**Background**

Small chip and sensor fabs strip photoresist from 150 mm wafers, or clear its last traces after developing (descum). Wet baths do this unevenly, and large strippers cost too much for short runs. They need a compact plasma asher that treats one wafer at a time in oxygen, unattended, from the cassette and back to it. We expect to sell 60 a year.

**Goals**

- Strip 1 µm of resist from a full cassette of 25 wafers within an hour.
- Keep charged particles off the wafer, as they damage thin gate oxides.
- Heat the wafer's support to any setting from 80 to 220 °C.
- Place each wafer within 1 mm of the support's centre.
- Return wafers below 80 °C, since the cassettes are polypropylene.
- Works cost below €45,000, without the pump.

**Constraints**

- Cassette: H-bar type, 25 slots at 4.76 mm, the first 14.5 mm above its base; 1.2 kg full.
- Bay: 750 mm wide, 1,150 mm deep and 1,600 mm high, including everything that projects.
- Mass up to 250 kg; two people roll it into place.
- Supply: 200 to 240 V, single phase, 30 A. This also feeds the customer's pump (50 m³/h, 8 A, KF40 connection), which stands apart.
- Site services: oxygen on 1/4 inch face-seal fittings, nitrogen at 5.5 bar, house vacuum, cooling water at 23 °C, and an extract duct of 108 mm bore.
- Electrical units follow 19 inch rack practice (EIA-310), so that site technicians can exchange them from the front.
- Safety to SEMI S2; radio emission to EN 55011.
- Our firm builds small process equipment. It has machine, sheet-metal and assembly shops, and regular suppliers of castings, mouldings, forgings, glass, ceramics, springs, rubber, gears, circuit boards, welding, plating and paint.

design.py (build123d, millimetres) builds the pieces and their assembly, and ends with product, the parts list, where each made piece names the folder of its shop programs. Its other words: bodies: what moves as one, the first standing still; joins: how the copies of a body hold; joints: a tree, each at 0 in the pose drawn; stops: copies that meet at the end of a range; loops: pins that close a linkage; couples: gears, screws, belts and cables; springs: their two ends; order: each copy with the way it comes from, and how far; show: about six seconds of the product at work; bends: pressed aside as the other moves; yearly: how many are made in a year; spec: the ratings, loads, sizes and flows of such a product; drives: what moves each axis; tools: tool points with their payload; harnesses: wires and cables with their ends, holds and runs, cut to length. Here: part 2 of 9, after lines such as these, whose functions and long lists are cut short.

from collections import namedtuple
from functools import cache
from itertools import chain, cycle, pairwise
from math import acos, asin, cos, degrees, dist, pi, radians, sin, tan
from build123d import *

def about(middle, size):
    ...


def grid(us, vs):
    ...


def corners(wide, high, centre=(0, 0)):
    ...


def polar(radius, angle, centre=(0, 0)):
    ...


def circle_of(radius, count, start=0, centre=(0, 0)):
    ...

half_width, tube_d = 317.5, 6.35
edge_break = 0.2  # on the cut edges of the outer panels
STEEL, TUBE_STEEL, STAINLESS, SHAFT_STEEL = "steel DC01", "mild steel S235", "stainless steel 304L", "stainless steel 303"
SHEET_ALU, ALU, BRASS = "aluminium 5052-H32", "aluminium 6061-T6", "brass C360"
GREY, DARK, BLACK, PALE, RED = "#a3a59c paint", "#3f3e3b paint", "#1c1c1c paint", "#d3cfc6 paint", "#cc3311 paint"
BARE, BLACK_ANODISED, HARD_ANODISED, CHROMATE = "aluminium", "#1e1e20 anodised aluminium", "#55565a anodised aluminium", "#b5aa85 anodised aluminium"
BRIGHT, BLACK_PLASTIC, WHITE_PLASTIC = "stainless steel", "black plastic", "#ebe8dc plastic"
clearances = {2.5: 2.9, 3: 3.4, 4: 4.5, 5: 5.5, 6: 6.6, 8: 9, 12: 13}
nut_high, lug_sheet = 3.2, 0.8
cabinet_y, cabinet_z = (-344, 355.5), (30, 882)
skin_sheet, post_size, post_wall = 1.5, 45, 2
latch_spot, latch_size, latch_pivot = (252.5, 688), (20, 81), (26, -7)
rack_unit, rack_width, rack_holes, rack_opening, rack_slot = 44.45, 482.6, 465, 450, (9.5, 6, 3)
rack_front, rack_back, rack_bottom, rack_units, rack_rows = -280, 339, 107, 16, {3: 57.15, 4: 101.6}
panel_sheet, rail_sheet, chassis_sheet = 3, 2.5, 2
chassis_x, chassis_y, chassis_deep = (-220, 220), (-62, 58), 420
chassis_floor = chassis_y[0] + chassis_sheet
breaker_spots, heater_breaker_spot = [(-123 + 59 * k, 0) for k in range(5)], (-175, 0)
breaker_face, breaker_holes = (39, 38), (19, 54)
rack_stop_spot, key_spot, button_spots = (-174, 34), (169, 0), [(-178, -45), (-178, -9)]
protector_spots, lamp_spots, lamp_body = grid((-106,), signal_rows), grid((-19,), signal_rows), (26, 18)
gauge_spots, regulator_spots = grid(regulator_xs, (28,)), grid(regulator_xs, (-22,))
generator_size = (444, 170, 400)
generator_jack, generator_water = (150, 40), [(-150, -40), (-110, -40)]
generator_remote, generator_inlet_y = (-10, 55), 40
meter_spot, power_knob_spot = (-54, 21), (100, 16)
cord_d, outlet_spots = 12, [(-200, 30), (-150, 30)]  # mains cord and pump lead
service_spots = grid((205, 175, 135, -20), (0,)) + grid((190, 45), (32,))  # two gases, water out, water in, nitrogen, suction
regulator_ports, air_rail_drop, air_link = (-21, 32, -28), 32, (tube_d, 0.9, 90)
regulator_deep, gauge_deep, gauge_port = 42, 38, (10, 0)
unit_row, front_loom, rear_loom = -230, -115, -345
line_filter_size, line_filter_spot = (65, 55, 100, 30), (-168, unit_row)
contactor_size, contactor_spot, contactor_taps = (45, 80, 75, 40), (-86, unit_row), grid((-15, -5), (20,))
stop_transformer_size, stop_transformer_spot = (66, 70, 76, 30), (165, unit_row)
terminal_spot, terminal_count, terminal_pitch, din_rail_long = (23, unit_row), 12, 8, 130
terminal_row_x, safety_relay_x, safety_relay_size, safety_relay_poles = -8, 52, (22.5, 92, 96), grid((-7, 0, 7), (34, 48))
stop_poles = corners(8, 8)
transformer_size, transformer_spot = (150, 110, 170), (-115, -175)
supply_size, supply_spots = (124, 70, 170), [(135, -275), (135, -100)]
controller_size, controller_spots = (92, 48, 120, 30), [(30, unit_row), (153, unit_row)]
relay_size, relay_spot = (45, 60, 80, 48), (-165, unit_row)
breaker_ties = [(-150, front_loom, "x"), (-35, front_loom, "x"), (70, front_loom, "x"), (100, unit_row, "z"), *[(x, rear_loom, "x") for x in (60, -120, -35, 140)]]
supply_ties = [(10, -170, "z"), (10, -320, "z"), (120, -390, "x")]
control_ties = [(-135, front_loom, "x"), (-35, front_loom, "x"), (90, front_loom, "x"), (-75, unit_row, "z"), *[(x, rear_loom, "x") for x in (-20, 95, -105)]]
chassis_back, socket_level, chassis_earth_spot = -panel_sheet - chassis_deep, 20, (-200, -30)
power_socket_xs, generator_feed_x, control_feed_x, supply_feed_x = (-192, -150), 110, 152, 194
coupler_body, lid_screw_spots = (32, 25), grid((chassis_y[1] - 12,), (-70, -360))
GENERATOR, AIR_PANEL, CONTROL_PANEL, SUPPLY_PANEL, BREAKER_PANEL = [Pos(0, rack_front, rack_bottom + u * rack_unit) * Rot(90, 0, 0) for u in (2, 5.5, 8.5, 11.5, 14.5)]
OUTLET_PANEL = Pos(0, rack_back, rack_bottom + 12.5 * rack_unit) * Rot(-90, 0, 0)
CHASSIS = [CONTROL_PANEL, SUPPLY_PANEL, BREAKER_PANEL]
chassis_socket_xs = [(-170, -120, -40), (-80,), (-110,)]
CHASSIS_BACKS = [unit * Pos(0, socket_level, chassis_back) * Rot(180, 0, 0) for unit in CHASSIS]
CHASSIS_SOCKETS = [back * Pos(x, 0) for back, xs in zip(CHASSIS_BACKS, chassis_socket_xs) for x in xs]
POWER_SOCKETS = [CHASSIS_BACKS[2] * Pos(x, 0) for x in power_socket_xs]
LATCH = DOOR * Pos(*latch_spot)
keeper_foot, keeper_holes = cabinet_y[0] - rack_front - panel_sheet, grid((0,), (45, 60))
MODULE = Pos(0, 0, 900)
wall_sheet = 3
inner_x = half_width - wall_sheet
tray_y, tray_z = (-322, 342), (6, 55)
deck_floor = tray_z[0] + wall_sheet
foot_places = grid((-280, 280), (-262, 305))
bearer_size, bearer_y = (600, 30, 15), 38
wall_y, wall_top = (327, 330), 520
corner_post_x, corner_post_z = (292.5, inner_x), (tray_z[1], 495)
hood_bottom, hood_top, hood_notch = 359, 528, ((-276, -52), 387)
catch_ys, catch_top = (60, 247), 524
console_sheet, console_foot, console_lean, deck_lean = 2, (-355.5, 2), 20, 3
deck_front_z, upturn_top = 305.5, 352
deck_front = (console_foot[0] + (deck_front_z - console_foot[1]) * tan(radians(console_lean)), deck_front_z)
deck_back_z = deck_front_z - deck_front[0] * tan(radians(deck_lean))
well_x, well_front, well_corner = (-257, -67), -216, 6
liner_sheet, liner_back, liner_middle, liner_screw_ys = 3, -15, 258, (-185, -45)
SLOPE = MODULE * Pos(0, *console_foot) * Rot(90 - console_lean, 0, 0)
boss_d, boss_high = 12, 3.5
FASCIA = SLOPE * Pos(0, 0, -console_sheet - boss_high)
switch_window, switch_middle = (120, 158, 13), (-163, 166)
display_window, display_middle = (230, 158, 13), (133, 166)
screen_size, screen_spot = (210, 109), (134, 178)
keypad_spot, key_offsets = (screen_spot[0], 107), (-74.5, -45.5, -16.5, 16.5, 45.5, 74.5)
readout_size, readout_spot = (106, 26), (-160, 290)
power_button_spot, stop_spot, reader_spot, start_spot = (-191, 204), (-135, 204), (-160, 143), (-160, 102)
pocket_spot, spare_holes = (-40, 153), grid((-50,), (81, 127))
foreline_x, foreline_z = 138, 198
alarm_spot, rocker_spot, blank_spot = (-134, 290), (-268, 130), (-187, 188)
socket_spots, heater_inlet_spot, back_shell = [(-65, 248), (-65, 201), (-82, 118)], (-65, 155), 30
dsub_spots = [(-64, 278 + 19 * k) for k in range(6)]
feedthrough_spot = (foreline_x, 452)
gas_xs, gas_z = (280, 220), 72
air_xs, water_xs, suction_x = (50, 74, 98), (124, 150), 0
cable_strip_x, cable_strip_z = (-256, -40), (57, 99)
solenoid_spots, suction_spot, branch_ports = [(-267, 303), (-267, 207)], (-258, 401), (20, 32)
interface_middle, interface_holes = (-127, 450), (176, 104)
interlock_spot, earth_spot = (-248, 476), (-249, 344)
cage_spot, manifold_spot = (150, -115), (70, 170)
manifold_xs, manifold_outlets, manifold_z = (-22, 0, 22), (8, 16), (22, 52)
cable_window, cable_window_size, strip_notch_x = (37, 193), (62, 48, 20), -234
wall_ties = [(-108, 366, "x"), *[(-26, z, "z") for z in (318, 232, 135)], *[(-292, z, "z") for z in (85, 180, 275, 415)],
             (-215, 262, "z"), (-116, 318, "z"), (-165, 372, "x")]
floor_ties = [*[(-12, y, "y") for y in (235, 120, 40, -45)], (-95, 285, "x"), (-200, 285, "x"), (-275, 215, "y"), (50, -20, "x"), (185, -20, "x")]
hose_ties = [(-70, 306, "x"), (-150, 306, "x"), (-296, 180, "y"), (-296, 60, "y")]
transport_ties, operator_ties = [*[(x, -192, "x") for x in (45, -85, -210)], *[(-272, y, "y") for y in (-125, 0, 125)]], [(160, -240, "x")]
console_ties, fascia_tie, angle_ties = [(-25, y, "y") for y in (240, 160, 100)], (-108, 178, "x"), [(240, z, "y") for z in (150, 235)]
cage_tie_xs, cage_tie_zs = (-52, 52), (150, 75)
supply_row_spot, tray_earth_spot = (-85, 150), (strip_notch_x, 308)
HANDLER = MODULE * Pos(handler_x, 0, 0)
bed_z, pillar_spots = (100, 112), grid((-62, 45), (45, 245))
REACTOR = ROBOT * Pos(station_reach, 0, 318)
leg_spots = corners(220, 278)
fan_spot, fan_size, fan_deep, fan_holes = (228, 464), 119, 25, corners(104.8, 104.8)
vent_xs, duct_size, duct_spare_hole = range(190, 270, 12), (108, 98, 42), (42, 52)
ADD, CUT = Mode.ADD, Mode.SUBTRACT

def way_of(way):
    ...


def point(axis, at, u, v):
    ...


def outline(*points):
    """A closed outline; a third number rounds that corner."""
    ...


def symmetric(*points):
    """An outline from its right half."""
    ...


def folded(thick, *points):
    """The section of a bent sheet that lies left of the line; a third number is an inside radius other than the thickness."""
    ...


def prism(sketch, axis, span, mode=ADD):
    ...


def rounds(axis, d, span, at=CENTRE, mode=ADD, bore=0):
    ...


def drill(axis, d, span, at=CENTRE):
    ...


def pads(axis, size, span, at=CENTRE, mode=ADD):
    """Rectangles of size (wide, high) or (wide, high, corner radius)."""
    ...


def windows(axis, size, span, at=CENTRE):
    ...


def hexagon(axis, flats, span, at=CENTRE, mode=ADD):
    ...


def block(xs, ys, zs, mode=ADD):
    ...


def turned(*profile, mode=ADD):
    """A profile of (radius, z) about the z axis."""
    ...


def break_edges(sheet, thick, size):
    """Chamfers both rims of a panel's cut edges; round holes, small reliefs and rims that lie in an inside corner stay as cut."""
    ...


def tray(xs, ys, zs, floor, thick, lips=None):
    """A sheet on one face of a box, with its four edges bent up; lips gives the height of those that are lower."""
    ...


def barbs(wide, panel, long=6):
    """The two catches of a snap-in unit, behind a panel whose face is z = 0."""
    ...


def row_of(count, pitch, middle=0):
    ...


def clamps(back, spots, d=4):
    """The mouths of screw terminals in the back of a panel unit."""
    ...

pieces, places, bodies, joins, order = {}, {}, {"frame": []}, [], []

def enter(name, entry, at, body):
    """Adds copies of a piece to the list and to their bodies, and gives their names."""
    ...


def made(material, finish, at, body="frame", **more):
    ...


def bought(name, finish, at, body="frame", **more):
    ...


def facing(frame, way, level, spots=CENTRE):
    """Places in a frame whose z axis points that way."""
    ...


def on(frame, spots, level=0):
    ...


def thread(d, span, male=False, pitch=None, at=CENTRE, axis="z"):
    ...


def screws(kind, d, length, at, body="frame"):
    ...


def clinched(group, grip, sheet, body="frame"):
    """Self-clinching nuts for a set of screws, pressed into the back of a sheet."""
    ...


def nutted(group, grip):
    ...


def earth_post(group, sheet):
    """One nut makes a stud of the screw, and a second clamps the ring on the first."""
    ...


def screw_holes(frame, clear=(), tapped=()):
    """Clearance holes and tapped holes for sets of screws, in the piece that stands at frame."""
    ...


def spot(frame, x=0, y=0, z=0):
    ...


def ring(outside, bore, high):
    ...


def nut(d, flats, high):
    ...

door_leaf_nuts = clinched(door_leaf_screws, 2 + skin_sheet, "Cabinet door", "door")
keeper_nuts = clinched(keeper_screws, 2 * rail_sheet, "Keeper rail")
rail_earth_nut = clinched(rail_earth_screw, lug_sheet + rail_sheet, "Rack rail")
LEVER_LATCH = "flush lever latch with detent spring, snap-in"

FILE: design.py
@bought(LEVER_LATCH, BLACK_PLASTIC, LATCH, "door", grams=20, material="PA6")
def make_latch_housing():
    wide, high = latch_size
    with BuildPart() as housing:
        pads("z", (wide, high, 1), (0, 2))
        pads("z", (wide - 3, high - 5), (-14, 0))
        windows("z", (11, high - 11), (-14, 2))
        block(about(0, 12), (-36, -20), (-14, -3))
        rounds("x", 4, about(0, 12), [latch_pivot])
        barbs(wide - 3, skin_sheet, 20)
    return housing.part


@bought(LEVER_LATCH, "#2b2b2b plastic", LATCH, "latch", grams=15)
def make_latch_lever():
    with BuildPart() as lever:
        prism(outline((-30, 1), (30, 1, 3), (30, -36.3), (34, -36.3), (34, -38), (28, -45), (22, -45), (22, -3), (-30, -3)), "x", about(0, 10.8))
        drill("x", 4.1, about(0, 12), [latch_pivot])
    return lever.part


@made(STEEL, "zinc steel", LATCH)
def make_latch_keeper():  # its slots take up the welded frame's tolerance
    with BuildPart() as keeper:
        prism(folded(rail_sheet, (70, keeper_foot + rail_sheet), (33.5, keeper_foot + rail_sheet), (33.5, -31)), "x", about(0, 20))
        block(about(0, 14), (30, 34), (-48, -36), CUT)
        windows("z", (clearances[4], 9, clearances[4] / 2), (keeper_foot, keeper_foot + rail_sheet), keeper_holes)
    return keeper.part


# ---------------------------------------------------------------- Rack units

def rack_screws(unit, units=3):
    return screws("Pan", 5, 12, on(unit, corners(rack_holes, rack_rows[units])))


def standing(unit, spots):
    return [unit * Pos(x, chassis_floor, z) for x, z in spots]


def foot_spots(size):
    return [(side * (size[0] / 2 + 5), side * (size[2] / 2 - 10)) for side in (-1, 1)]


def foot_screws(unit, *stands):
    return screws("Pan", 4, 6, [p for size, spots in stands for place in standing(unit, spots) for p in facing(place, "+y", 2, foot_spots(size))])


panel_screws = [rack_screws(GENERATOR, 4), *[rack_screws(unit) for unit in (AIR_PANEL, *CHASSIS, OUTLET_PANEL)]]
chassis_screws = [screws("Countersunk", 3, 8, on(unit, corners(420, 88, (0, 0)))) for unit in CHASSIS]
breaker_screws = screws("Pan", 3, 6, on(BREAKER_PANEL, [hole for centre in breaker_spots for hole in corners(*breaker_holes, centre)]))
heater_breaker_screws = screws("Pan", 3, 6, on(CONTROL_PANEL, corners(*breaker_holes, heater_breaker_spot)))
cutout_spots = grid((-132,), (-38, 38))
cutout_screws = screws("Pan", 3, 6, on(CONTROL_PANEL, cutout_spots))
control_feet = foot_screws(CONTROL_PANEL, (controller_size, controller_spots), (relay_size, [relay_spot]))
supply_feet = foot_screws(SUPPLY_PANEL, (supply_size, supply_spots))
transformer_holes = corners(transformer_size[0] + 14, transformer_size[2] - 50)
transformer_screws = screws("Pan", 5, 8, facing(standing(SUPPLY_PANEL, [transformer_spot])[0], "+y", 3, transformer_holes))
transformer_nuts = clinched(transformer_screws, 3 + chassis_sheet, "Supply chassis")
breaker_feet = foot_screws(BREAKER_PANEL, (contactor_size, [contactor_spot]), (line_filter_size, [line_filter_spot]), (stop_transformer_size, [stop_transformer_spot]))
TERMINALS = standing(BREAKER_PANEL, [terminal_spot])[0]
SUPPLY_ROW = MODULE * Pos(*supply_row_spot, deck_floor) * Rot(0, 0, 90) * Rot(90, 0, 0)
din_rail_screws, supply_row_screws = [screws("Pan", 4, 6, facing(row, "+y", 1, grid(about(0, din_rail_long - 16), (0,)))) for row in (TERMINALS, SUPPLY_ROW)]
lid_screws = [screws("Pan", 3, 6, facing(unit, "-x", chassis_x[0], lid_screw_spots) + facing(unit, "+x", chassis_x[1], lid_screw_spots)) for unit in CHASSIS]
lid_nuts = [clinched(group, chassis_sheet + 0.1 + skin_sheet, f"Chassis lid-{k + 1}") for k, group in enumerate(lid_screws)]
chassis_earth_spots = [(control_feed_x, chassis_earth_spot[1]), (supply_feed_x, chassis_earth_spot[1]), chassis_earth_spot]
chassis_earth_screws = [screws("Pan", 4, 12, facing(unit, "-z", chassis_back, [at])) for unit, at in zip(CHASSIS, chassis_earth_spots)]
chassis_earth_nuts = [earth_post(group, chassis_sheet) for group in chassis_earth_screws]
bond_screw = screws("Pan", 4, 8, facing(BREAKER_PANEL, "-z", chassis_back - lug_sheet, [(chassis_earth_spot[0] + 60, chassis_earth_spot[1])]))
chassis_nuts = [[clinched(front, panel_sheet + chassis_sheet, f"{name} chassis"), clinched(feet, 2 + chassis_sheet, f"{name} chassis")]
                for name, front, feet in zip(("Control", "Supply", "Breaker"), chassis_screws, (control_feet, supply_feet, breaker_feet))]
chassis_nuts[1] += [transformer_nuts]
chassis_nuts[2] += [clinched(din_rail_screws, 1 + chassis_sheet, "Breaker chassis"), clinched(bond_screw, lug_sheet + chassis_sheet, "Breaker chassis")]
supply_row_nuts = clinched(supply_row_screws, 1 + wall_sheet, "Module tray")
PANEL = (-panel_sheet, 0)


def rack_panel(units=3):
    pads("z", (rack_width, units * rack_unit - 0.8, 1), PANEL)
    windows("z", rack_slot, PANEL, corners(rack_holes, rack_rows[units]))


def lamp_openings(spots, span=PANEL):
    windows("z", (lamp_body[0] + 0.2, lamp_body[1] + 0.2), span, spots)


@made(SHEET_ALU, PALE, BREAKER_PANEL)
def make_breaker_panel():
    with BuildPart() as panel:
        rack_panel()
        windows("z", (breaker_face[0] + 0.6, breaker_face[1] + 0.6), PANEL, breaker_spots)
        lamp_openings(button_spots)
        drill("z", 22.3, PANEL, [rack_stop_spot, key_spot])
        screw_holes(BREAKER_PANEL, [chassis_screws[2], breaker_screws])
    return panel.part


@made(SHEET_ALU, PALE, SUPPLY_PANEL)
def make_supply_panel():
    with BuildPart() as panel:
        rack_panel()
        screw_holes(SUPPLY_PANEL, [chassis_screws[1]])
    return panel.part


@made(SHEET_ALU, PALE, CONTROL_PANEL)
def make_control_panel():
    with BuildPart() as panel:
        rack_panel()
        windows("z", (breaker_face[0] + 0.6, breaker_face[1] + 0.6), PANEL, [heater_breaker_spot])
        windows("z", (15.2, 17.2), PANEL, protector_spots)
        lamp_openings(lamp_spots)
        screw_holes(CONTROL_PANEL, [chassis_screws[0], heater_breaker_screws, cutout_screws])
    return panel.part


@made(SHEET_ALU, PALE, AIR_PANEL)
def make_air_panel():
    with BuildPart() as panel:
        rack_panel()
        drill("z", 40.2, PANEL, gauge_spots)
        drill("z", 30.5, PANEL, regulator_spots)
    return panel.part


@made(SHEET_ALU, PALE, OUTLET_PANEL)
def make_outlet_panel(edge=edge_break):
    with BuildPart() as panel:
        rack_panel()
        drill("z", 22.3, PANEL, outlet_spots)
        drill("z", 14.7, PANEL, service_spots)
        break_edges(panel, panel_sheet, edge)
    return panel.part


def chassis(number, coupler_xs):
    """A floor with two sides and a back; an ear on each side takes the front panel."""
    bend = 2 * chassis_sheet
    tray(chassis_x, chassis_y, (chassis_back, -panel_sheet - bend), "-y", chassis_sheet, {"+z": 0})
    for side in (-1, 1):
        ear = [(side * chassis_x[1], -panel_sheet - 2 * bend), (side * chassis_x[1], -panel_sheet), (side * (chassis_x[1] - 20), -panel_sheet)]
        prism(folded(chassis_sheet, *ear[::side]), "y", (chassis_y[0] + 2 * bend, chassis_y[1]))
    back = (chassis_back, chassis_back + chassis_sheet)
    drill("z", 22.3, back, grid(chassis_socket_xs[number], (socket_level,)))
    windows("z", (coupler_body[0] + 0.2, coupler_body[1] + 0.2), back, grid(coupler_xs, (socket_level,)))
    windows("x", (44, 4, 2), chassis_x, grid((-15,), row_of(16, 12, unit_row)))
    screw_holes(CHASSIS[number], [lid_screws[number], chassis_earth_screws[number], *chassis_nuts[number]])


@made(STEEL, "zinc steel", BREAKER_PANEL)
def make_breaker_chassis():
    with BuildPart() as box:
        chassis(2, (generator_feed_x, control_feed_x, supply_feed_x))
        drill("z", 22.3, (chassis_back, chassis_back + chassis_sheet), grid(power_socket_xs, (socket_level,)))
    return box.part


@made(STEEL, "zinc steel", SUPPLY_PANEL)
def make_supply_chassis():
    with BuildPart() as box:
        chassis(1, (supply_feed_x,))
    return box.part


@made(STEEL, "zinc steel", CONTROL_PANEL)
def make_control_chassis():
    with BuildPart() as box:
        chassis(0, (control_feed_x,))
    return box.part


@made(SHEET_ALU, BARE, CHASSIS)
def make_chassis_lid():
    edge, top = chassis_x[1] - chassis_sheet - 0.1, chassis_y[1]
    with BuildPart() as lid:
        prism(folded(skin_sheet, (edge, top - 20), (edge, top), (-edge, top), (-edge, top - 20)), "z", (chassis_back + 2.5, -panel_sheet - 5))
        windows("y", (60, 4, 2), (top - skin_sheet, top), grid((-140, 0, 140), row_of(12, 12, unit_row)))
        screw_holes(CHASSIS[0], [lid_nuts[0]])
    return lid.part


def coupler():
    """The body of a snap-in coupler to IEC 60320, with two catches behind."""
    pads("z", (37, 29, 2), (0, 3))
    pads("z", coupler_body, (-20, 0))
    barbs(coupler_body[0], chassis_sheet)


coupler_pins = [(-6.5, 4), (6.5, 4), (0, -4)]


@bought("appliance outlet C19, 250 V 20 A, snap-in", BLACK_PLASTIC, on(CHASSIS_BACKS[2], grid((generator_feed_x, control_feed_x, supply_feed_x), (0,))), grams=20, material="PA6")
def make_mains_outlet():
    with BuildPart() as outlet:
        coupler()
        windows("z", (6, 2.6), (-12, 3), coupler_pins)
    return outlet.part


@bought("appliance inlet C20, 250 V 20 A, snap-in", BLACK_PLASTIC, [CHASSIS_BACKS[0] * Pos(control_feed_x, 0), CHASSIS_BACKS[1] * Pos(supply_feed_x, 0)], grams=18, material="PA6")
def make_mains_inlet():
    with BuildPart() as inlet:
        coupler()
        windows("z", (29, 21, 3), (-16, 3))
        pads("z", (5, 2), (-16, -2), coupler_pins)
    return inlet.part


@bought("circular power inlet, 3 pins, 250 V 32 A", "nickel", POWER_SOCKETS[0], grams=45, threads=thread(22, (0, -14), True, 1))
def make_power_socket():
    with BuildPart() as socket:
        turned((0, -18), (11, -18), (11, 0), (16, 0), (16, 3), (11.5, 3), (11.5, 14), (10, 14), (10, 2), (0, 2))
        rounds("z", 2.5, (2, 12), circle_of(5.5, 3))
    return socket.part


@bought("circular power outlet, 3 sunk female contacts, 250 V 32 A", "nickel", POWER_SOCKETS[1], grams=45, threads=thread(22, (0, -14), True, 1))
def make_pump_outlet():
    with BuildPart() as outlet:
        turned((0, -18), (11, -18), (11, 0), (16, 0), (16, 3), (11.5, 3), (11.5, 14), (0, 14))
        drill("z", 2.7, (2, 14), circle_of(5.5, 3))
    return outlet.part


def mounted(frame, way, level, rows):
    """Places on a face, from rows of two coordinates and the axis along which the bundle runs."""
    return [frame * Location(Plane(point(way[1], level, u, v), x_dir=way_of(along), z_dir=way_of(way))) for u, v, along in rows]


TIE_MOUNT = {"bought": "cable tie mount 19 x 19, self-adhesive", "finish": WHITE_PLASTIC, "material": "PA6", "grams": 1}
mount_high = 5


def tie_mounts(holder, at, body="frame"):
    copies = enter("Tie mount", TIE_MOUNT, at, body)
    joins.extend([copy, f"{holder}-1", "glue"] for copy in copies)
    return copies


control_mounts, supply_mounts, breaker_mounts = [tie_mounts(f"{name} chassis", mounted(unit, "+y", chassis_floor, rows))
                                                 for name, unit, rows in zip(("Control", "Supply", "Breaker"), CHASSIS, (control_ties, supply_ties, breaker_ties))]


@cache
def make_tie_mount():
    with BuildPart() as mount:
        pads("z", (19, 19, 1), (0, 1.5))
        pads("z", (10, 6), (1.5, mount_high))
        windows("y", (5, 2), (-3, 3), [(0, 2.5)])
    return mount.part


breaker_deep, breaker_poles = 52, 22


@bought("two-pole magnetic circuit breaker 250 V, 5 to 30 A, rocker", "#2b2b2b plastic", on(BREAKER_PANEL, breaker_spots) + on(CONTROL_PANEL, [heater_breaker_spot]),
        grams=170, threads=thread(3, (-panel_sheet, -9), at=corners(*breaker_holes)))
def make_breaker():
    with BuildPart() as breaker:
        pads("z", (breaker_face[0], 64), (-breaker_deep, -panel_sheet))
        pads("z", breaker_face, (-panel_sheet, 2))
        windows("z", (15, 30), (0, 2), grid(about(0, breaker_holes[0]), (0,)))
        for x in about(0, breaker_holes[0]):
            prism(outline((-14, 0), (14, 0), (14, 1), (0, 1.5), (-14, 4)), "x", about(x, 13))
        drill("z", 3, (-9, -panel_sheet), corners(*breaker_holes))
        clamps(-breaker_deep, corners(breaker_holes[0], 2 * breaker_poles), 6)
    return breaker.part


RACK_STOP = "emergency stop 22 mm, latching, 2 NC, long stem"


@bought(RACK_STOP, BLACK_PLASTIC, on(BREAKER_PANEL, [rack_stop_spot]), grams=70, threads=thread(22, (0, -14), True, 1))
def make_rack_stop_body():
    with BuildPart() as body:
        turned((0, -45), (10, -45), (10, -14), (11, -14), (11, 0), (15, 0), (15, 54), (6.05, 54), (6.05, 30), (0, 30))
        clamps(-45, stop_poles)
    return body.part


def mushroom():
    turned((0, -24), (6, -24), (6, 0), (17.5, 0), (17.5, 9, 4), (8, 11.5), (0, 12))


@bought(RACK_STOP, "#d21f1f plastic", on(BREAKER_PANEL, [rack_stop_spot], 58), grams=15)
def make_rack_stop_button():
    with BuildPart() as button:
        mushroom()
    return button.part


KEY_SWITCH = "key switch 22 mm, 2 positions"


@bought(KEY_SWITCH, "#2b2b2b plastic", on(BREAKER_PANEL, [key_spot]), grams=70, threads=thread(22, (0, -14), True, 1))
def make_key_switch():
    with BuildPart() as switch:
        turned((0, -45), (10, -45), (10, -14), (11, -14), (11, 0), (15, 0), (14, 10, 2), (0, 10))
        windows("z", (8, 2), (-10, 10))
        clamps(-45, grid(row_of(2, 8), (0,)))
    return switch.part


@bought(KEY_SWITCH, "chrome", on(BREAKER_PANEL, [key_spot]), grams=8)
def make_switch_key():
    with BuildPart() as key:
        prism(symmetric((4, -10), (4, 13), (11, 15, 3), (11, 33, 7)), "y", (-1, 1))
        drill("y", 5, (-1, 1), [(0, 27)])
    return key.part


@bought("cable gland M22 for 10 to 15 mm", BLACK_PLASTIC, on(OUTLET_PANEL, outlet_spots), grams=20, threads=thread(22, (0, -12), True, 1))
def make_cord_gland():
    with BuildPart() as gland:
        hexagon("z", 27, (0, 5))
        turned((0, -12), (11, -12), (11, 5), (13, 5), (13, 26, 4), (0, 26))
        drill("z", cord_d, (-12, 26))
    return gland.part


@bought("panel nut M22 x 1", BLACK_PLASTIC, facing(BREAKER_PANEL, "-z", -panel_sheet, [rack_stop_spot, key_spot]) + facing(OUTLET_PANEL, "-z", -panel_sheet, outlet_spots)
        + facing(FASCIA, "-z", -panel_sheet, [stop_spot, start_spot]) + facing(MODULE, "-y", wall_y[0], [alarm_spot, *socket_spots, heater_inlet_spot, feedthrough_spot])
        + [p for socket in CHASSIS_SOCKETS + POWER_SOCKETS for p in facing(socket, "-z", -chassis_sheet)],
        grams=4, threads=thread(22, (0, 5), pitch=1))
def make_panel_nut():
    return nut(22, 27, 5)


LAMP = "lit push button 24 V, 22 x 30, snap-in"
LAMPS = on(BREAKER_PANEL, button_spots) + on(CONTROL_PANEL, lamp_spots) + [FASCIA * Pos(*power_button_spot) * Rot(0, 0, 90)]


@bought(LAMP, BLACK_PLASTIC, LAMPS, grams=15, material="PA6")
def make_lamp_bezel():
    with BuildPart() as bezel:
        pads("z", (30, 22, 1), (0, 3))
        pads("z", lamp_body, (-32, 0))
        windows("z", (25, 18), (1, 3))
        barbs(lamp_body[0], panel_sheet)
        clamps(-32, grid(row_of(4, 6), (0,)), 3)
    return bezel.part


def lens():
    with BuildPart() as cap:
        pads("z", (24.8, 17.8, 1), (1, 4.5))
    return cap.part


@bought(LAMP, "#cfcabb plastic", [LAMPS[0], LAMPS[3], LAMPS[5]], grams=2)
def make_white_lens():
    return lens()


@bought(LAMP, "#e8902f plastic", [LAMPS[1], LAMPS[4]], grams=2)
def make_amber_lens():
    return lens()


@bought(LAMP, "#8a2f35 plastic", LAMPS[2], grams=2)
def make_red_lens():
    return lens()


@bought("thermal circuit protector 250 V 3 A, snap-in", "#3a3633 plastic", on(CONTROL_PANEL, protector_spots), grams=18, material="PA6")
def make_circuit_protector():
    with BuildPart() as protector:
        pads("z", (18, 20, 1), (0, 7))
        pads("z", (15, 17), (-36, 0))
        rounds("z", 5, (7, 9))
        barbs(15, panel_sheet)
        clamps(-36, grid(row_of(2, 8), (0,)))
    return protector.part


@bought("over-temperature cut-out relay, 200 to 240 V, contact 10 A, type K input, trips at 280 C and on a broken sensor, manual reset", "grey plastic", CONTROL_PANEL * Pos(cutout_spots[0][0], 0, -panel_sheet),
        grams=150, threads=thread(3, (0, -6), at=[(0, y) for _, y in cutout_spots]))
def make_heater_cutout():
    with BuildPart() as relay:
        pads("z", (22, 86), (-70, 0))
        clamps(-70, grid(row_of(4, 5), (-30, 0, 30)), 3)
        drill("z", 3, (-6, 0), [(0, y) for _, y in cutout_spots])
    return relay.part


GAUGE = "panel pressure gauge 40, 0 to 7 bar, snap-in, push-in port for tube 4"


@bought(GAUGE, "#2b2b2b plastic", on(AIR_PANEL, gauge_spots), grams=60, material="ABS")
def make_gauge_case():
    with BuildPart() as case:
        turned((0, -26), (2, -26), (2, -gauge_deep), (5, -gauge_deep), (5, -24), (20, -24), (20, 0), (22, 0), (22, 5, 1), (19, 5), (19, 1), (2, 1), (2, 4), (0, 4))
        prism(outline(polar(16, 40), polar(7, 208), polar(7, 232)), "z", (3, 3.6))
        barbs(40, panel_sheet, 3)
    return case.part


@bought(GAUGE, WHITE_PLASTIC, on(AIR_PANEL, gauge_spots), grams=3)
def make_gauge_dial():
    with BuildPart() as dial:
        rounds("z", 37.8, (1, 2.5), bore=4.2)
        with Locations((0, 0, 2.5)), PolarLocations(15.5, 11, -45, 270, endpoint=True):
            Box(4, 0.7, 0.8, mode=CUT)
    return dial.part


REGULATOR = "miniature pressure regulator 1/8, 0.3 to 7 bar, locking knob, gauge port"


@bought(REGULATOR, "zinc", on(AIR_PANEL, regulator_spots), grams=150, threads=thread(30, (-panel_sheet, 9), True, 1.5))
def make_regulator_body():
    with BuildPart() as body:
        pads("z", (40, 40, 6), (-regulator_deep, -panel_sheet))
        rounds("z", 30, (-panel_sheet, 9))
        pads("z", (10, 10), (9, 30))
        rounds("x", 12, regulator_ports[:2], [(0, regulator_ports[2])])
        drill("x", tube_d, regulator_ports[:2], [(0, regulator_ports[2])])
        drill("z", 4, (-regulator_deep, regulator_ports[2]), [gauge_port])
    return body.part


@bought(REGULATOR, "#262626 plastic", on(AIR_PANEL, regulator_spots), grams=15)
def make_regulator_knob():
    with BuildPart() as knob:
        turned((0, 9), (14, 9), (13, 40, 3), (0, 40))
        drill("z", 3, (18, 40), circle_of(14, 12, 15))
        windows("z", (10, 10), (9, 30))
    return knob.part


INLET_TEES = [regulator * Pos(regulator_ports[0] - 6, -air_rail_drop, regulator_ports[2]) for regulator in on(AIR_PANEL, regulator_spots)]


@bought("push-in branch tee for tube 1/4, on an elbow with plug-in stem", BLACK_PLASTIC, INLET_TEES, grams=12, material="PBT-GF30")
def make_inlet_tee():
    with BuildPart() as tee:
        rounds("x", 12, about(0, 28))
        pads("y", (11, 11, 3), (0, air_rail_drop + 6))
        rounds("x", tube_d, (0, 18), [(air_rail_drop, 0)])
        drill("x", tube_d, about(0, 28))
        drill("y", 4, (0, air_rail_drop + 3))
        drill("x", 3.8, (0, 18), [(air_rail_drop, 0)])
    return tee.part


@made("stainless steel 316L", BRIGHT, [place for tee in INLET_TEES[:-1] for place in facing(tee, "+x", 6)])
def make_air_link():
    across, wall, long = air_link
    return ring(across, across - 2 * wall, long)


@bought("blanking plug for push-in fitting 1/4", BLACK_PLASTIC, facing(INLET_TEES[0], "-x", -6), grams=1)
def make_air_plug():
    with BuildPart() as plug:
        rounds("z", tube_d, (0, 12))
        rounds("z", 9, (12, 20))
    return plug.part


@bought("knurled panel nut M30 x 1.5", "#262626 plastic", on(AIR_PANEL, regulator_spots), grams=6, threads=thread(30, (0, 9), pitch=1.5))
def make_regulator_nut():
    with BuildPart() as collar:
        turned((15, 0), (20, 0), (20, 9.5, 2), (15, 9.5))
    return collar.part


RF_GENERATOR = "RF generator 13.56 MHz 650 W, 50 ohm, 200 to 240 V 1500 W, water cooled, 4U"


@bought(RF_GENERATOR, "#8b8880 paint", GENERATOR, grams=22000)
def make_generator():
    wide, high, deep = generator_size
    with BuildPart() as case:
        rack_panel(4)
        block(about(0, wide), about(0, high), (-deep, -panel_sheet))
        pads("z", (168, 80), (0, 0.6), [(106, 19)])
        pads("z", (50, 80), (0, 0.6), [(-157, 19)])
        rounds("z", 16, (-deep - 18, -deep), [generator_jack])
        rounds("z", 14, (-deep - 22, -deep), generator_water, bore=tube_d)
        windows("z", (29, 21, 3), (-deep, 19 - deep), [(generator_feed_x, generator_inlet_y)])
        pads("z", (5, 2), (2 - deep, 19 - deep), [(generator_feed_x + x, generator_inlet_y + y) for x, y in coupler_pins])
        pads("z", (39, 8, 2), (-deep - 6, -deep), [generator_remote])
    return case.part

@bought(RF_GENERATOR, "#262626 plastic", on(GENERATOR, [meter_spot]), grams=150)
def make_wattmeter():
    with BuildPart() as meter:
        pads("z", (133, 76, 1), (0, 5))
        windows("z", (121, 47), (1, 5), [(0, 10)])
        prism(outline((-21, -14), (-19, -14), (-50, 20)), "z", (3, 3.6))
    return meter.part


@bought(RF_GENERATOR, "#d9d6c8 plastic", on(GENERATOR, [meter_spot]), grams=10)
def make_wattmeter_dial():
    with BuildPart() as dial:
        pads("z", (120.8, 46.8), (1, 2.5), [(0, 10)])
        with Locations((0, -125, 2.5)), PolarLocations(150, 16, 70, 40, endpoint=True):
            Box(6, 0.7, 0.8, mode=CUT)
    return dial.part


@bought(RF_GENERATOR, "chrome", on(GENERATOR, [power_knob_spot], 0.6), grams=30)
def make_power_dial():
    with BuildPart() as dial:
        turned((0, 0), (23, 0), (23, 5), (20, 10), (0, 10))
        with Locations((0, 0, 10)), PolarLocations(17.5, 20):
            Box(3, 0.5, 0.6, mode=CUT)
    return dial.part


@bought(RF_GENERATOR, "#262626 plastic", on(GENERATOR, [power_knob_spot], 10.6), grams=10)
def make_power_knob():
    with BuildPart() as knob:
        turned((0, 0), (14, 0), (13, 15, 2), (0, 15))
    return knob.part


@bought(RF_GENERATOR, "#262626 plastic", on(GENERATOR, [(-157, 18)], 0.6), grams=10)
def make_line_switch():
    with BuildPart() as handle:
        rounds("z", 16, (0, 4), [(-10, 0), (10, 0)])
        for x in (-10, 10):
            prism(outline((-3, 4), (4, 4), (-2, 16), (-8, 14)), "x", about(x, 6))
        rounds("x", 8, (-14, 14), [(-5, 15)])
    return handle.part


@bought(RF_GENERATOR, "chrome", on(GENERATOR, [(43, 14)], 0.6), grams=8)
def make_power_toggle():
    with BuildPart() as toggle:
        hexagon("z", 16, (0, 2.5))
        turned((0, 2), (6, 2), (6, 8), (2, 8), (3, 22, 2), (0, 22))
    return toggle.part


@bought(RF_GENERATOR, "#33322f plastic", on(GENERATOR, [(-54, -54)]), grams=5)
def make_meter_switch():
    with BuildPart() as rocker:
        prism(symmetric((16, 0), (16, 5), (0, 2.5)), "y", about(0, 15))
    return rocker.part


@bought(RF_GENERATOR, "#2f3a30 plastic", on(GENERATOR, [(178, 41 - 15 * k) for k in range(4)], 0.6), grams=1)
def make_status_lens():
    with BuildPart() as dome:
        turned((0, 0), (4, 0), (4, 3, 2.5), (0, 3))
    return dome.part


@bought(RF_GENERATOR, "chrome", on(GENERATOR, grid((-196, 196), (-6, 61)) + [(0, -75)]), grams=1)
def make_generator_stud():
    with BuildPart() as head:
        turned((0, 0), (4, 0), (4, 2.5, 1.5), (0, 2.5))
        windows("z", (5, 1), (1.2, 2.5))
    return head.part


def footed(size):
    """The case of a unit that stands on a flange with two holes."""
    wide, high, deep = size[:3]
    block(about(0, wide + 24), (0, 2), about(0, deep))
    pads("y", (wide, deep, 2), (2, high))
    drill("y", clearances[4], (0, 2), foot_spots(size))


def wired_unit(size, poles, pitch):
    """A footed case with a ledge of screw terminals at each end."""
    wide, high, deep, ledge = size
    footed(size)
    for side in (-1, 1):
        block(about(0, wide), (ledge, high), (side * (deep / 2 - 14), side * deep / 2), CUT)
        drill("z", 5, (side * (deep / 2 - 8), side * deep / 2), grid(row_of(poles, pitch), (ledge - 8,)))
        drill("y", 6, (ledge - 3, ledge), grid(row_of(poles, pitch), (side * (deep / 2 - 6),)))


@bought("contactor, 2 poles 40 A with two-tier clamps, a holding contact and a mirror contact, coil 24 V AC", "grey plastic", standing(BREAKER_PANEL, [contactor_spot]), grams=420)
def make_contactor():
    with BuildPart() as unit:
        wired_unit(contactor_size, 4, 10)
        clamps(contactor_size[2] / 2 - 8, contactor_taps, 5)
        clamps(-contactor_size[2] / 2, contactor_taps)
    return unit.part


@bought("mains filter 250 V 30 A", "zinc steel", standing(BREAKER_PANEL, [line_filter_spot]), grams=900)
def make_line_filter():
    with BuildPart() as unit:
        wired_unit(line_filter_size, 2, 14)
    return unit.part


@bought("control transformer 200-240 to 24 V with tap selector, 50 VA, fused on both sides", "blackened steel", standing(BREAKER_PANEL, [stop_transformer_spot]), grams=1300)
def make_stop_transformer():
    with BuildPart() as unit:
        wired_unit(stop_transformer_size, 2, 10)
    return unit.part


@bought("DIN rail 35 x 7.5, 130 long", "zinc steel", [TERMINALS, SUPPLY_ROW], grams=45)
def make_terminal_rail():
    with BuildPart() as hat:
        prism(outline((0, -13.5), (0, 13.5), (6.5, 13.5), (6.5, 17.5), (7.5, 17.5), (7.5, 12.5), (1, 12.5), (1, -12.5), (7.5, -12.5), (7.5, -17.5), (6.5, -17.5), (6.5, -13.5)),
              "x", about(0, din_rail_long))
        screw_holes(TERMINALS, [din_rail_screws])
    return hat.part


terminal_deep, terminal_level = 44, 26


def terminal_row():
    long, poles = about(0, terminal_count * terminal_pitch), row_of(terminal_count, terminal_pitch)
    with BuildPart() as row:
        block(long, (4, 46), about(0, terminal_deep))
        block(long, (4, 7.5), (-17, 17), CUT)
        block(long, (6.5, 7.5), (-17.5, 17.5), CUT)
        drill("y", 5, (38, 46), grid(poles, (-12, 12)))
        for side in (-1, 1):
            drill("z", 5, (side * 14, side * terminal_deep / 2), grid(poles, (terminal_level,)))
    return row.part


@bought("emergency stop safety relay 24 V AC, two channels with cross-fault detection and feedback loop, 22.5 wide, clip-on", "#e3c21b plastic", TERMINALS * Pos(safety_relay_x, 0),
        grams=180, material="PA6")
def make_safety_relay():
    wide, high, deep = about(0, safety_relay_size[0]), *safety_relay_size[1:]
    with BuildPart() as relay:
        block(wide, (4, 56), about(0, deep))
        block(wide, (56, high), about(0, deep - 28))
        block(wide, (4, 7.5), (-17, 17), CUT)
        block(wide, (6.5, 7.5), (-17.5, 17.5), CUT)
        for back in (-deep / 2, deep / 2 - 8):
            clamps(back, safety_relay_poles)
    return relay.part


@bought("row of 12 rail terminals 6 mm2 with bridges, clip-on", "grey plastic", TERMINALS * Pos(terminal_row_x, 0), grams=170, material="PA6")
def make_terminal_row():
    return terminal_row()


@bought("row of 12 rail terminals with bridges, clip-on: poles 1 and 2 fused 2 A, pole 9 fused 2.5 A, 5 x 20", "grey plastic", SUPPLY_ROW, grams=190, material="PA6")
def make_fused_row():
    with BuildPart() as row:
        add(terminal_row())
        pads("y", (terminal_pitch - 1, 18, 1), (46, 54), [(row_of(terminal_count, terminal_pitch)[pole - 1], 0) for pole in (1, 2, 9)])
    return row.part


@bought("isolating transformer 190-240 to 115 V, 1.5 kVA", "blackened steel", standing(SUPPLY_PANEL, [transformer_spot]), grams=15000)
def make_mains_transformer():
    wide, high, deep = transformer_size
    with BuildPart() as unit:
        block(about(0, wide + 28), (0, 3), about(0, deep - 30))
        block(about(0, wide), (3, high), about(0, deep - 70))
        pads("y", (wide - 50, deep - 10, 20), (25, high - 22))
        block(about(0, 66), about(45, 20), (-deep / 2, 0))
        clamps(-deep / 2, grid(row_of(6, 10), (45,)))
        drill("y", clearances[5], (0, 3), transformer_holes)
    return unit.part


def open_frame_supply(poles):
    wide, high, deep = supply_size
    with BuildPart() as unit:
        footed(supply_size)
        block((-wide / 2, wide / 2 - 3), (10, high), about(0, deep), CUT)
        block((-40, 50), (10, high - 2), (-80, -15))
        rounds("y", 30, (10, 55), grid((-20, 25), (20, 60)))
        block((-wide / 2, 12 - wide / 2), (10, 34), about(0, 70))
        drill("x", 4, (-wide / 2, 8 - wide / 2), grid((25,), row_of(poles, 8)))
    return unit.part


@bought("linear power supply 115 V to 24 V 7.2 A, current-limited", BARE, standing(SUPPLY_PANEL, supply_spots[:1]), grams=3600)
def make_motor_supply():
    return open_frame_supply(4)


@bought("linear power supply 115 V to 5 V 6 A and 2 x 15 V 1.5 A, current-limited", BARE, standing(SUPPLY_PANEL, supply_spots[1:]), grams=3600)
def make_logic_supply():
    return open_frame_supply(6)


def controller(poles):
    with BuildPart() as unit:
        wired_unit(controller_size, poles, 8)
    return unit.part


@bought("temperature controller, PID, 0 to 5 V input and remote set point, 200 to 240 V 5 W", BLACK_PLASTIC, standing(CONTROL_PANEL, controller_spots[:1]), grams=450)
def make_temperature_controller():
    return controller(6)


@bought("pressure controller with stepper output, 200 to 240 V 30 W", BARE, standing(CONTROL_PANEL, controller_spots[1:]), grams=900)
def make_pressure_controller():
    return controller(8)


@bought("solid-state relay 240 V 25 A on heat sink", BLACK_ANODISED, standing(CONTROL_PANEL, [relay_spot]), grams=300)
def make_heater_relay():
    with BuildPart() as unit:
        wired_unit(relay_size, 2, 20)
        windows("z", (4, 26), about(0, relay_size[2]), grid(range(-16, 17, 8), (18,)))
    return unit.part


# ---------------------------------------------------------------- Process module: chassis and covers

def both_sides(spots):
    return facing(MODULE, "+x", half_width, spots) + facing(MODULE, "-x", -half_width, spots)


def outside(spots, proud=0):
    return facing(MODULE, "+y", wall_y[1] + proud, spots)


def inside(spots, proud=0):
    return facing(MODULE, "-y", wall_y[0] - proud, spots)


def under_tray(spots):
    return facing(MODULE, "-z", tray_z[0], spots)


def stand_screws(frame, spots):
    """From below into a stand's four legs; the front two go through the bearer."""
    under = [spot(frame, *at)[:2] for at in spots]
    return [screws("Cap", 6, 30, facing(MODULE, "-z", tray_z[0] - bearer_size[2], under[::2])), screws("Cap", 6, 16, under_tray(under[1::2]))]


pillar_foot_screws, leg_foot_screws = stand_screws(HANDLER, pillar_spots), stand_screws(REACTOR, leg_spots)
bearer_screws = screws("Cap", 5, 20, facing(MODULE, "-z", tray_z[0] - bearer_size[2], grid(about(0, bearer_size[0] - 30), (bearer_y,))))
bearer_nuts = clinched(bearer_screws, bearer_size[2] + wall_sheet, "Module tray")
lug_spot = (-45, deck_back_z - 13)
liner_spots = [(y, lug_spot[1] + (y - lug_spot[0]) * tan(radians(deck_lean))) for y in liner_screw_ys]
post_middle = sum(corner_post_x) / 2
side_tray_screws = screws("Countersunk", 4, 12, both_sides(grid((-240, 20, 270), (34,))))
side_tray_nuts = clinched(side_tray_screws, 2 * wall_sheet, "Module tray")
side_post_screws = screws("Countersunk", 4, 12, both_sides(grid((wall_y[1] + 5.5,), (90, 275, 460))))
side_lug_screws = screws("Countersunk", 4, 12, both_sides([lug_spot]))
catch_screws = screws("Countersunk", 4, 12, both_sides([(y + step, catch_top - 23) for y in catch_ys for step in (-30, 30)]))
catch_nuts = nutted(catch_screws, wall_sheet + skin_sheet)
stay_z = wall_top - 12
stay_side_screws = screws("Countersunk", 4, 12, both_sides([(wall_y[0] - 18, stay_z)]))
stay_nuts = nutted(stay_side_screws, wall_sheet + skin_sheet)
stay_screws = screws("Pan", 3, 6, inside(grid((-289, 289), about(stay_z, 14)), skin_sheet))
sill_spots = grid((-265, 0, 265), (30,))
sill_screws = screws("Countersunk", 4, 12, facing(MODULE, "+y", tray_y[1], sill_spots))
wall_screws = screws("Pan", 4, 10, inside(grid((-200, 200), (40,)) + grid((-post_middle, post_middle), (120, 300, 480))))
console_screws = screws("Hexagon", 4, 10, facing(MODULE, "-z", tray_z[0] - console_sheet, grid((-230, 0, 230), (-302,))))
console_nuts = clinched(console_screws, console_sheet + wall_sheet, "Module tray")
blank_screws = screws("Pan", 4, 8, outside(corners(105, 105, blank_spot), skin_sheet))
blank_nuts = clinched(blank_screws, skin_sheet + wall_sheet, "Rear wall")
strip_screws = screws("Pan", 4, 8, outside(grid((cable_strip_x[0] + 7, cable_strip_x[1] - 7), (sum(cable_strip_z) / 2,)), skin_sheet))
strip_nuts = clinched(strip_screws, skin_sheet + wall_sheet, "Rear wall")
spare_screws = screws("Pan", 4, 8, outside(grid((276,), (107, 260))))
spare_nuts = clinched(spare_screws, wall_sheet, "Rear wall")
socket_screw = screws("Pan", 3, 6, outside([(-79, 262)]))
dsub_holes = grid(about(0, 47), (0,))  # D-sub, shell size B
dsub_screws = screws("Pan", 3, 6, [p for place in outside(dsub_spots) for p in on(place, dsub_holes, 1)])
solenoid_holes = grid(about(0, 12.7), (0,))
solenoid_screws = screws("Pan", 4, 8, [p for place in outside(solenoid_spots) for p in on(place, solenoid_holes)])
suction_screws = screws("Pan", 4, 8, outside(grid((-266, -240), (suction_spot[1] - 11,))))
suction_nuts = clinched(suction_screws, wall_sheet + skin_sheet, "Switch bracket")
INTERLOCK, interlock_holes = inside([interlock_spot])[0], grid((0,), (-10, 10))
interlock_screws = screws("Pan", 4, 10, facing(INTERLOCK, "-z", -wall_sheet, interlock_holes))
earth_screw = screws("Pan", 4, 12, outside([earth_spot]))
earth_nuts = earth_post(earth_screw, wall_sheet)
tray_earth_screw = screws("Pan", 4, 12, under_tray([tray_earth_spot]))
tray_earth_nuts = earth_post(tray_earth_screw, wall_sheet)
wall_mounts = tie_mounts("Rear wall", mounted(MODULE, "-y", wall_y[0], wall_ties))
floor_mounts, hose_mounts, transport_mounts, operator_mounts = [
    tie_mounts("Module tray", mounted(MODULE, "+z", deck_floor, rows)) for rows in (floor_ties, hose_ties, transport_ties, operator_ties)]
MANIFOLD, manifold_holes = MODULE * Pos(*manifold_spot, deck_floor), [(-60, -15), (38, 15)]
manifold_screws = screws("Cap", 4, 30, on(MANIFOLD, manifold_holes, manifold_z[0]))
manifold_nuts = clinched(manifold_screws, manifold_z[0] + wall_sheet, "Module tray")
interface_spots = corners(*interface_holes, interface_middle)
spacer_screws = screws("Countersunk", 3, 8, outside(interface_spots))
board_sheet, spacer_long = 2, 12
interface_screws = screws("Pan", 3, 6, inside(interface_spots, 2 * (spacer_long + board_sheet)))
CAGE = MODULE * Pos(*cage_spot, deck_floor)
cage_holes, cage_floor = corners(118, 80), 10
cage_screws = screws("Pan", 4, 16, on(CAGE, cage_holes, cage_floor))
cage_nuts = clinched(cage_screws, cage_floor + wall_sheet, "Module tray")
cage_mounts, left_cage_mounts, right_cage_mounts = [tie_mounts("Card cage", mounted(CAGE, way, level, [(x, z, "z") for z in cage_tie_zs]))
                                                    for way, level, x in (("+y", 61, cage_tie_xs[0]), *[("-y", -61, x) for x in cage_tie_xs])]


@made(SHEET_ALU, BARE, MODULE)
def make_module_tray(edge=edge_break):
    with BuildPart() as pan:
        tray((-inner_x, inner_x), tray_y, tray_z, "-z", wall_sheet)
        drill("z", clearances[8], (tray_z[0], deck_floor), foot_places)
        screw_holes(MODULE, [side_tray_nuts, console_nuts, sill_screws, cage_nuts, *pillar_foot_screws, *leg_foot_screws, gas_stand_nuts, manifold_nuts,
                             tray_earth_screw, supply_row_nuts, bearer_nuts])
        break_edges(pan, wall_sheet, edge)
    return pan.part


@made(TUBE_STEEL, "zinc steel", MODULE)
def make_tray_bearer():  # keeps the handler in line with the reactor
    long, wide, high = bearer_size
    with BuildPart() as bar:
        block(about(0, long), about(bearer_y, wide), (tray_z[0] - high, tray_z[0]))
        screw_holes(MODULE, [bearer_screws, pillar_foot_screws[0], leg_foot_screws[0]])
    return bar.part


@bought("levelling foot M8, pad 34", BRIGHT, on(MODULE, foot_places, tray_z[0]), grams=55, threads=thread(8, (0, 14), True))
def make_levelling_foot():
    sole = cabinet_z[1] - MODULE.position.Z - tray_z[0]
    with BuildPart() as foot:
        turned((0, sole), (17, sole), (17, sole + 4), (6, sole + 9), (4, sole + 9), (4, 14), (0, 14))
        hexagon("z", 13, (-6.5, 0))
    return foot.part


@bought("ISO4032 M8", "zinc steel", on(MODULE, foot_places, deck_floor))
def make_foot_nut():
    return nut(8, 13, 6.8)


@made(ALU, BARE, MODULE)
def make_sill_bar():
    with BuildPart() as bar:
        block((-300, 300), (wall_y[1], tray_y[1] - wall_sheet), (14, tray_z[1] - 1))
        screw_holes(MODULE, tapped=[sill_screws, wall_screws])
    return bar.part


def corner_post(side):
    with BuildPart() as bar:
        block([side * x for x in corner_post_x], (wall_y[1], tray_y[1]), corner_post_z)
        screw_holes(MODULE, tapped=[side_post_screws, wall_screws])
    return bar.part


@made(ALU, BARE, MODULE)
def make_right_corner_post():
    return corner_post(1)


@made(ALU, BARE, MODULE)
def make_left_corner_post():
    return corner_post(-1)


@made(SHEET_ALU, BARE, MODULE)
def make_rear_wall(edge=edge_break):
    side, low = inner_x - wall_sheet - 0.5, 14
    with BuildPart() as wall:
        prism(outline((-side, low), (side, low), (side, wall_top), (-235, wall_top), (-235, corner_post_z[1]), (-266, corner_post_z[1]), (-266, wall_top), (-side, wall_top)), "y", wall_y)
        windows("y", (57, 130, 24), wall_y, [(foreline_x, foreline_z + 29)])
        windows("y", cable_window_size, wall_y, [cable_window])
        drill("y", 100, wall_y, [blank_spot])
        drill("y", 22.3, wall_y, [alarm_spot, *socket_spots, heater_inlet_spot, feedthrough_spot])
        drill("y", 20.2, wall_y, [rocker_spot])
        drill("y", 14.7, wall_y, grid((*gas_xs, *air_xs, *water_xs, suction_x), (gas_z,)))
        drill("y", 4, wall_y, [(-115, 345), (-114, 434), (-135, 428), (-248, 434)])
        drill("y", clearances[4], wall_y, sill_spots)
        windows("y", (40, 12, 2), wall_y, dsub_spots)
        windows("y", (clearances[4], 9, clearances[4] / 2), wall_y, [(interlock_spot[0], interlock_spot[1] + v + 2) for _, v in interlock_holes])
        windows("y", (170, 24, 4), wall_y, [(-156, 69)])
        windows("y", (6, 70, 3), wall_y, grid(vent_xs, (fan_spot[1],)))
        screw_holes(MODULE, [wall_screws, blank_nuts, strip_nuts, solenoid_screws, suction_screws, spacer_screws, matcher_nuts, latch_bracket_nuts,
                             spare_nuts, earth_screw, standoff_screw, shunt_screw, return_wall_screws], [dsub_screws, stay_screws, socket_screw])
        break_edges(wall, wall_sheet, edge)
    return wall.part


def side_panel(side, edge):
    top, clear = hood_top - skin_sheet, console_sheet + 0.3
    with BuildPart() as panel:
        prism(outline((tray_y[1], tray_z[0] + 0.3, 5), (tray_y[1], top, 10), (clear, top, 12), (clear, deck_back_z - clear, 17),
                      (deck_front[0] + 1.8, deck_front_z - clear, 8), (console_foot[0] + 4.2, tray_z[0] + 0.3, 8)), "x", (side * inner_x, side * half_width))
        screw_holes(MODULE, [side_tray_screws, side_post_screws, side_lug_screws, catch_screws, stay_side_screws])
        break_edges(panel, wall_sheet, edge)
    return panel.part


@made(SHEET_ALU, BLACK, MODULE)
def make_right_side_panel(edge=edge_break):
    return side_panel(1, edge)


@made(SHEET_ALU, BLACK, MODULE)
def make_left_side_panel(edge=edge_break):
    return side_panel(-1, edge)


STAYS = [MODULE * Pos(0, wall_y[0], stay_z) * Rot(0, turn, 0) * Pos(inner_x, 0, 0) for turn in (0, 180)]


@made(SHEET_ALU, BARE, STAYS)
def make_wall_stay():
    with BuildPart() as stay:
        prism(folded(skin_sheet, (0, -26), (0, 0), (-40, 0)), "z", about(0, 24))
        windows("y", (12, 3.4, 1.7), (-skin_sheet, 0), grid((-26,), about(0, 14)))
        screw_holes(STAYS[0], [stay_side_screws])
    return stay.part


CATCHES = [MODULE * Pos(0, y, catch_top) * Rot(0, 0, turn) * Pos(inner_x, 0, 0) for turn in (0, 180) for y in catch_ys]


@made(SHEET_ALU, BARE, CATCHES)
def make_catch_bracket():
    with BuildPart() as bracket:
        prism(folded(skin_sheet, (0, -32), (0, 0), (-18, 0)), "y", about(0, 75))
        windows("z", (9.2, 42.2), (-skin_sheet, 0), [(-10.5, 0)])
        screw_holes(CATCHES[0], [catch_screws])
    return bracket.part


@bought("magnetic catch 20 N, snap-in", BLACK_PLASTIC, [place * Pos(-10.5, 0, 0) * Rot(0, 0, 90) for place in CATCHES], grams=25, material="PA6")
def make_magnetic_catch():
    with BuildPart() as catch:
        pads("z", (42, 9), (-22, 0))
        pads("z", (46, 12, 1), (0, 1))
        pads("z", (30, 1.5), (1, hood_top - skin_sheet - catch_top), grid((0,), (-3, 3)))
        barbs(42, skin_sheet)
    return catch.part


@made(STEEL, GREY, MODULE, "hood")
def make_hood(edge=edge_break):
    (left, right), top = hood_notch
    with BuildPart() as hood:
        prism(folded(skin_sheet, (wall_y[0], hood_top), (0, hood_top, 6), (0, hood_bottom)), "x", (-half_width, half_width))
        prism(outline((left, hood_bottom), (right, hood_bottom), (right, top, 7), (left, top, 7)), "y", (0, skin_sheet), CUT)
        break_edges(hood, skin_sheet, edge)
    return hood.part


# ---------------------------------------------------------------- Console

def on_fascia(middle, holes, deep=0):
    return facing(FASCIA * Pos(*middle), "-z", -panel_sheet - deep, holes)


switch_bosses = corners(switch_window[0] + 16, switch_window[1] + 14, switch_middle)
display_bosses = grid([display_middle[0] + step for step in (-123, 0, 123)], about(display_middle[1], display_window[1] + 14))
readout_holes = grid((-61, 61), (0,))
boss_spots = switch_bosses + display_bosses + [(readout_spot[0] + x, readout_spot[1]) for x, _ in readout_holes]
fascia_screws = screws("Pan", 3, 6, on_fascia((0, 0), boss_spots))
screen_holes, keypad_holes, reader_holes = corners(238, 100), grid(about(0, 238), (0,)), grid((-67, 61), (0,))
display_screws = screws("Pan", 3, 6, on_fascia(screen_spot, screen_holes, 3) + on_fascia(keypad_spot, keypad_holes, 3))
console_mounts = tie_mounts("Console", mounted(SLOPE, "-z", -console_sheet, console_ties)) + tie_mounts("Switch fascia", mounted(FASCIA, "-z", -panel_sheet, [fascia_tie]))
reader_screws = screws("Pan", 3, 6, on_fascia(reader_spot, reader_holes, 3))
LINERS = [MODULE * Pos(sum(well_x) / 2, 0, liner_middle) * Rot(0, turn, 0) for turn in (0, 180)]
liner_screws = [screws("Countersunk", 4, 12, facing(MODULE, way, x, liner_spots)) for way, x in (("-x", well_x[1]), ("+x", well_x[0]))]


@made(SHEET_ALU, GREY, MODULE)
def make_console(edge=edge_break):
    low = tray_z[0] - console_sheet
    toe = console_foot[0] + (low - console_foot[1]) * tan(radians(console_lean))
    with BuildPart() as cover:
        prism(folded(console_sheet, (0, upturn_top), (0, deck_back_z, 14), (*deck_front, 8), (toe, low, 8), (-290, low)), "x", (-half_width, half_width))
        prism(outline((well_x[0], 5), (well_x[0], well_front, well_corner), (well_x[1], well_front, well_corner), (well_x[1], 5)), "z", (deck_front_z - 5, upturn_top), CUT)
        with BuildSketch(Plane(MODULE.inverse() * SLOPE)):
            for middle, size in ((switch_middle, switch_window), (display_middle, display_window), (readout_spot, (readout_size[0] + 1, readout_size[1] + 1, 1))):
                with Locations(middle):
                    RectangleRounded(*size)
            with Locations(*spare_holes):
                Circle(2)
        extrude(amount=console_sheet + 1, both=True, mode=CUT)
        screw_holes(MODULE, [console_screws])
        break_edges(cover, console_sheet, edge)
    return cover.part


# The two halves line the well, flush with the deck's edge and deeper than the platform sinks, so that no finger gets under the deck
# They unscrew from inside the well, which opens the way to the readout and the switches
@made(SHEET_ALU, GREY, LINERS)
def make_well_liner():
    side, straight = (well_x[1] - well_x[0]) / 2, well_front + well_corner + liner_sheet
    under = lambda y: deck_back_z + y * tan(radians(deck_lean)) - console_sheet / cos(radians(deck_lean)) - liner_middle
    rim = [(straight, under(well_front - liner_sheet)), (straight + 10, under(straight + 10)), (liner_back, under(liner_back))]
    with BuildPart() as liner:
        prism(folded(liner_sheet, (side, straight), (side, well_front, well_corner), (0, well_front)), "z", about(0, 2 * rim[0][1]))
        prism(outline(*rim, *[(y, -z) for y, z in reversed(rim)]), "x", (side, side + liner_sheet))
        for half, group in zip(LINERS, liner_screws):
            screw_holes(half, [group])
    return liner.part


@made(ALU, BARE, facing(SLOPE, "-z", -console_sheet, boss_spots))
def make_weld_boss():
    return ring(boss_d, 3, boss_high)
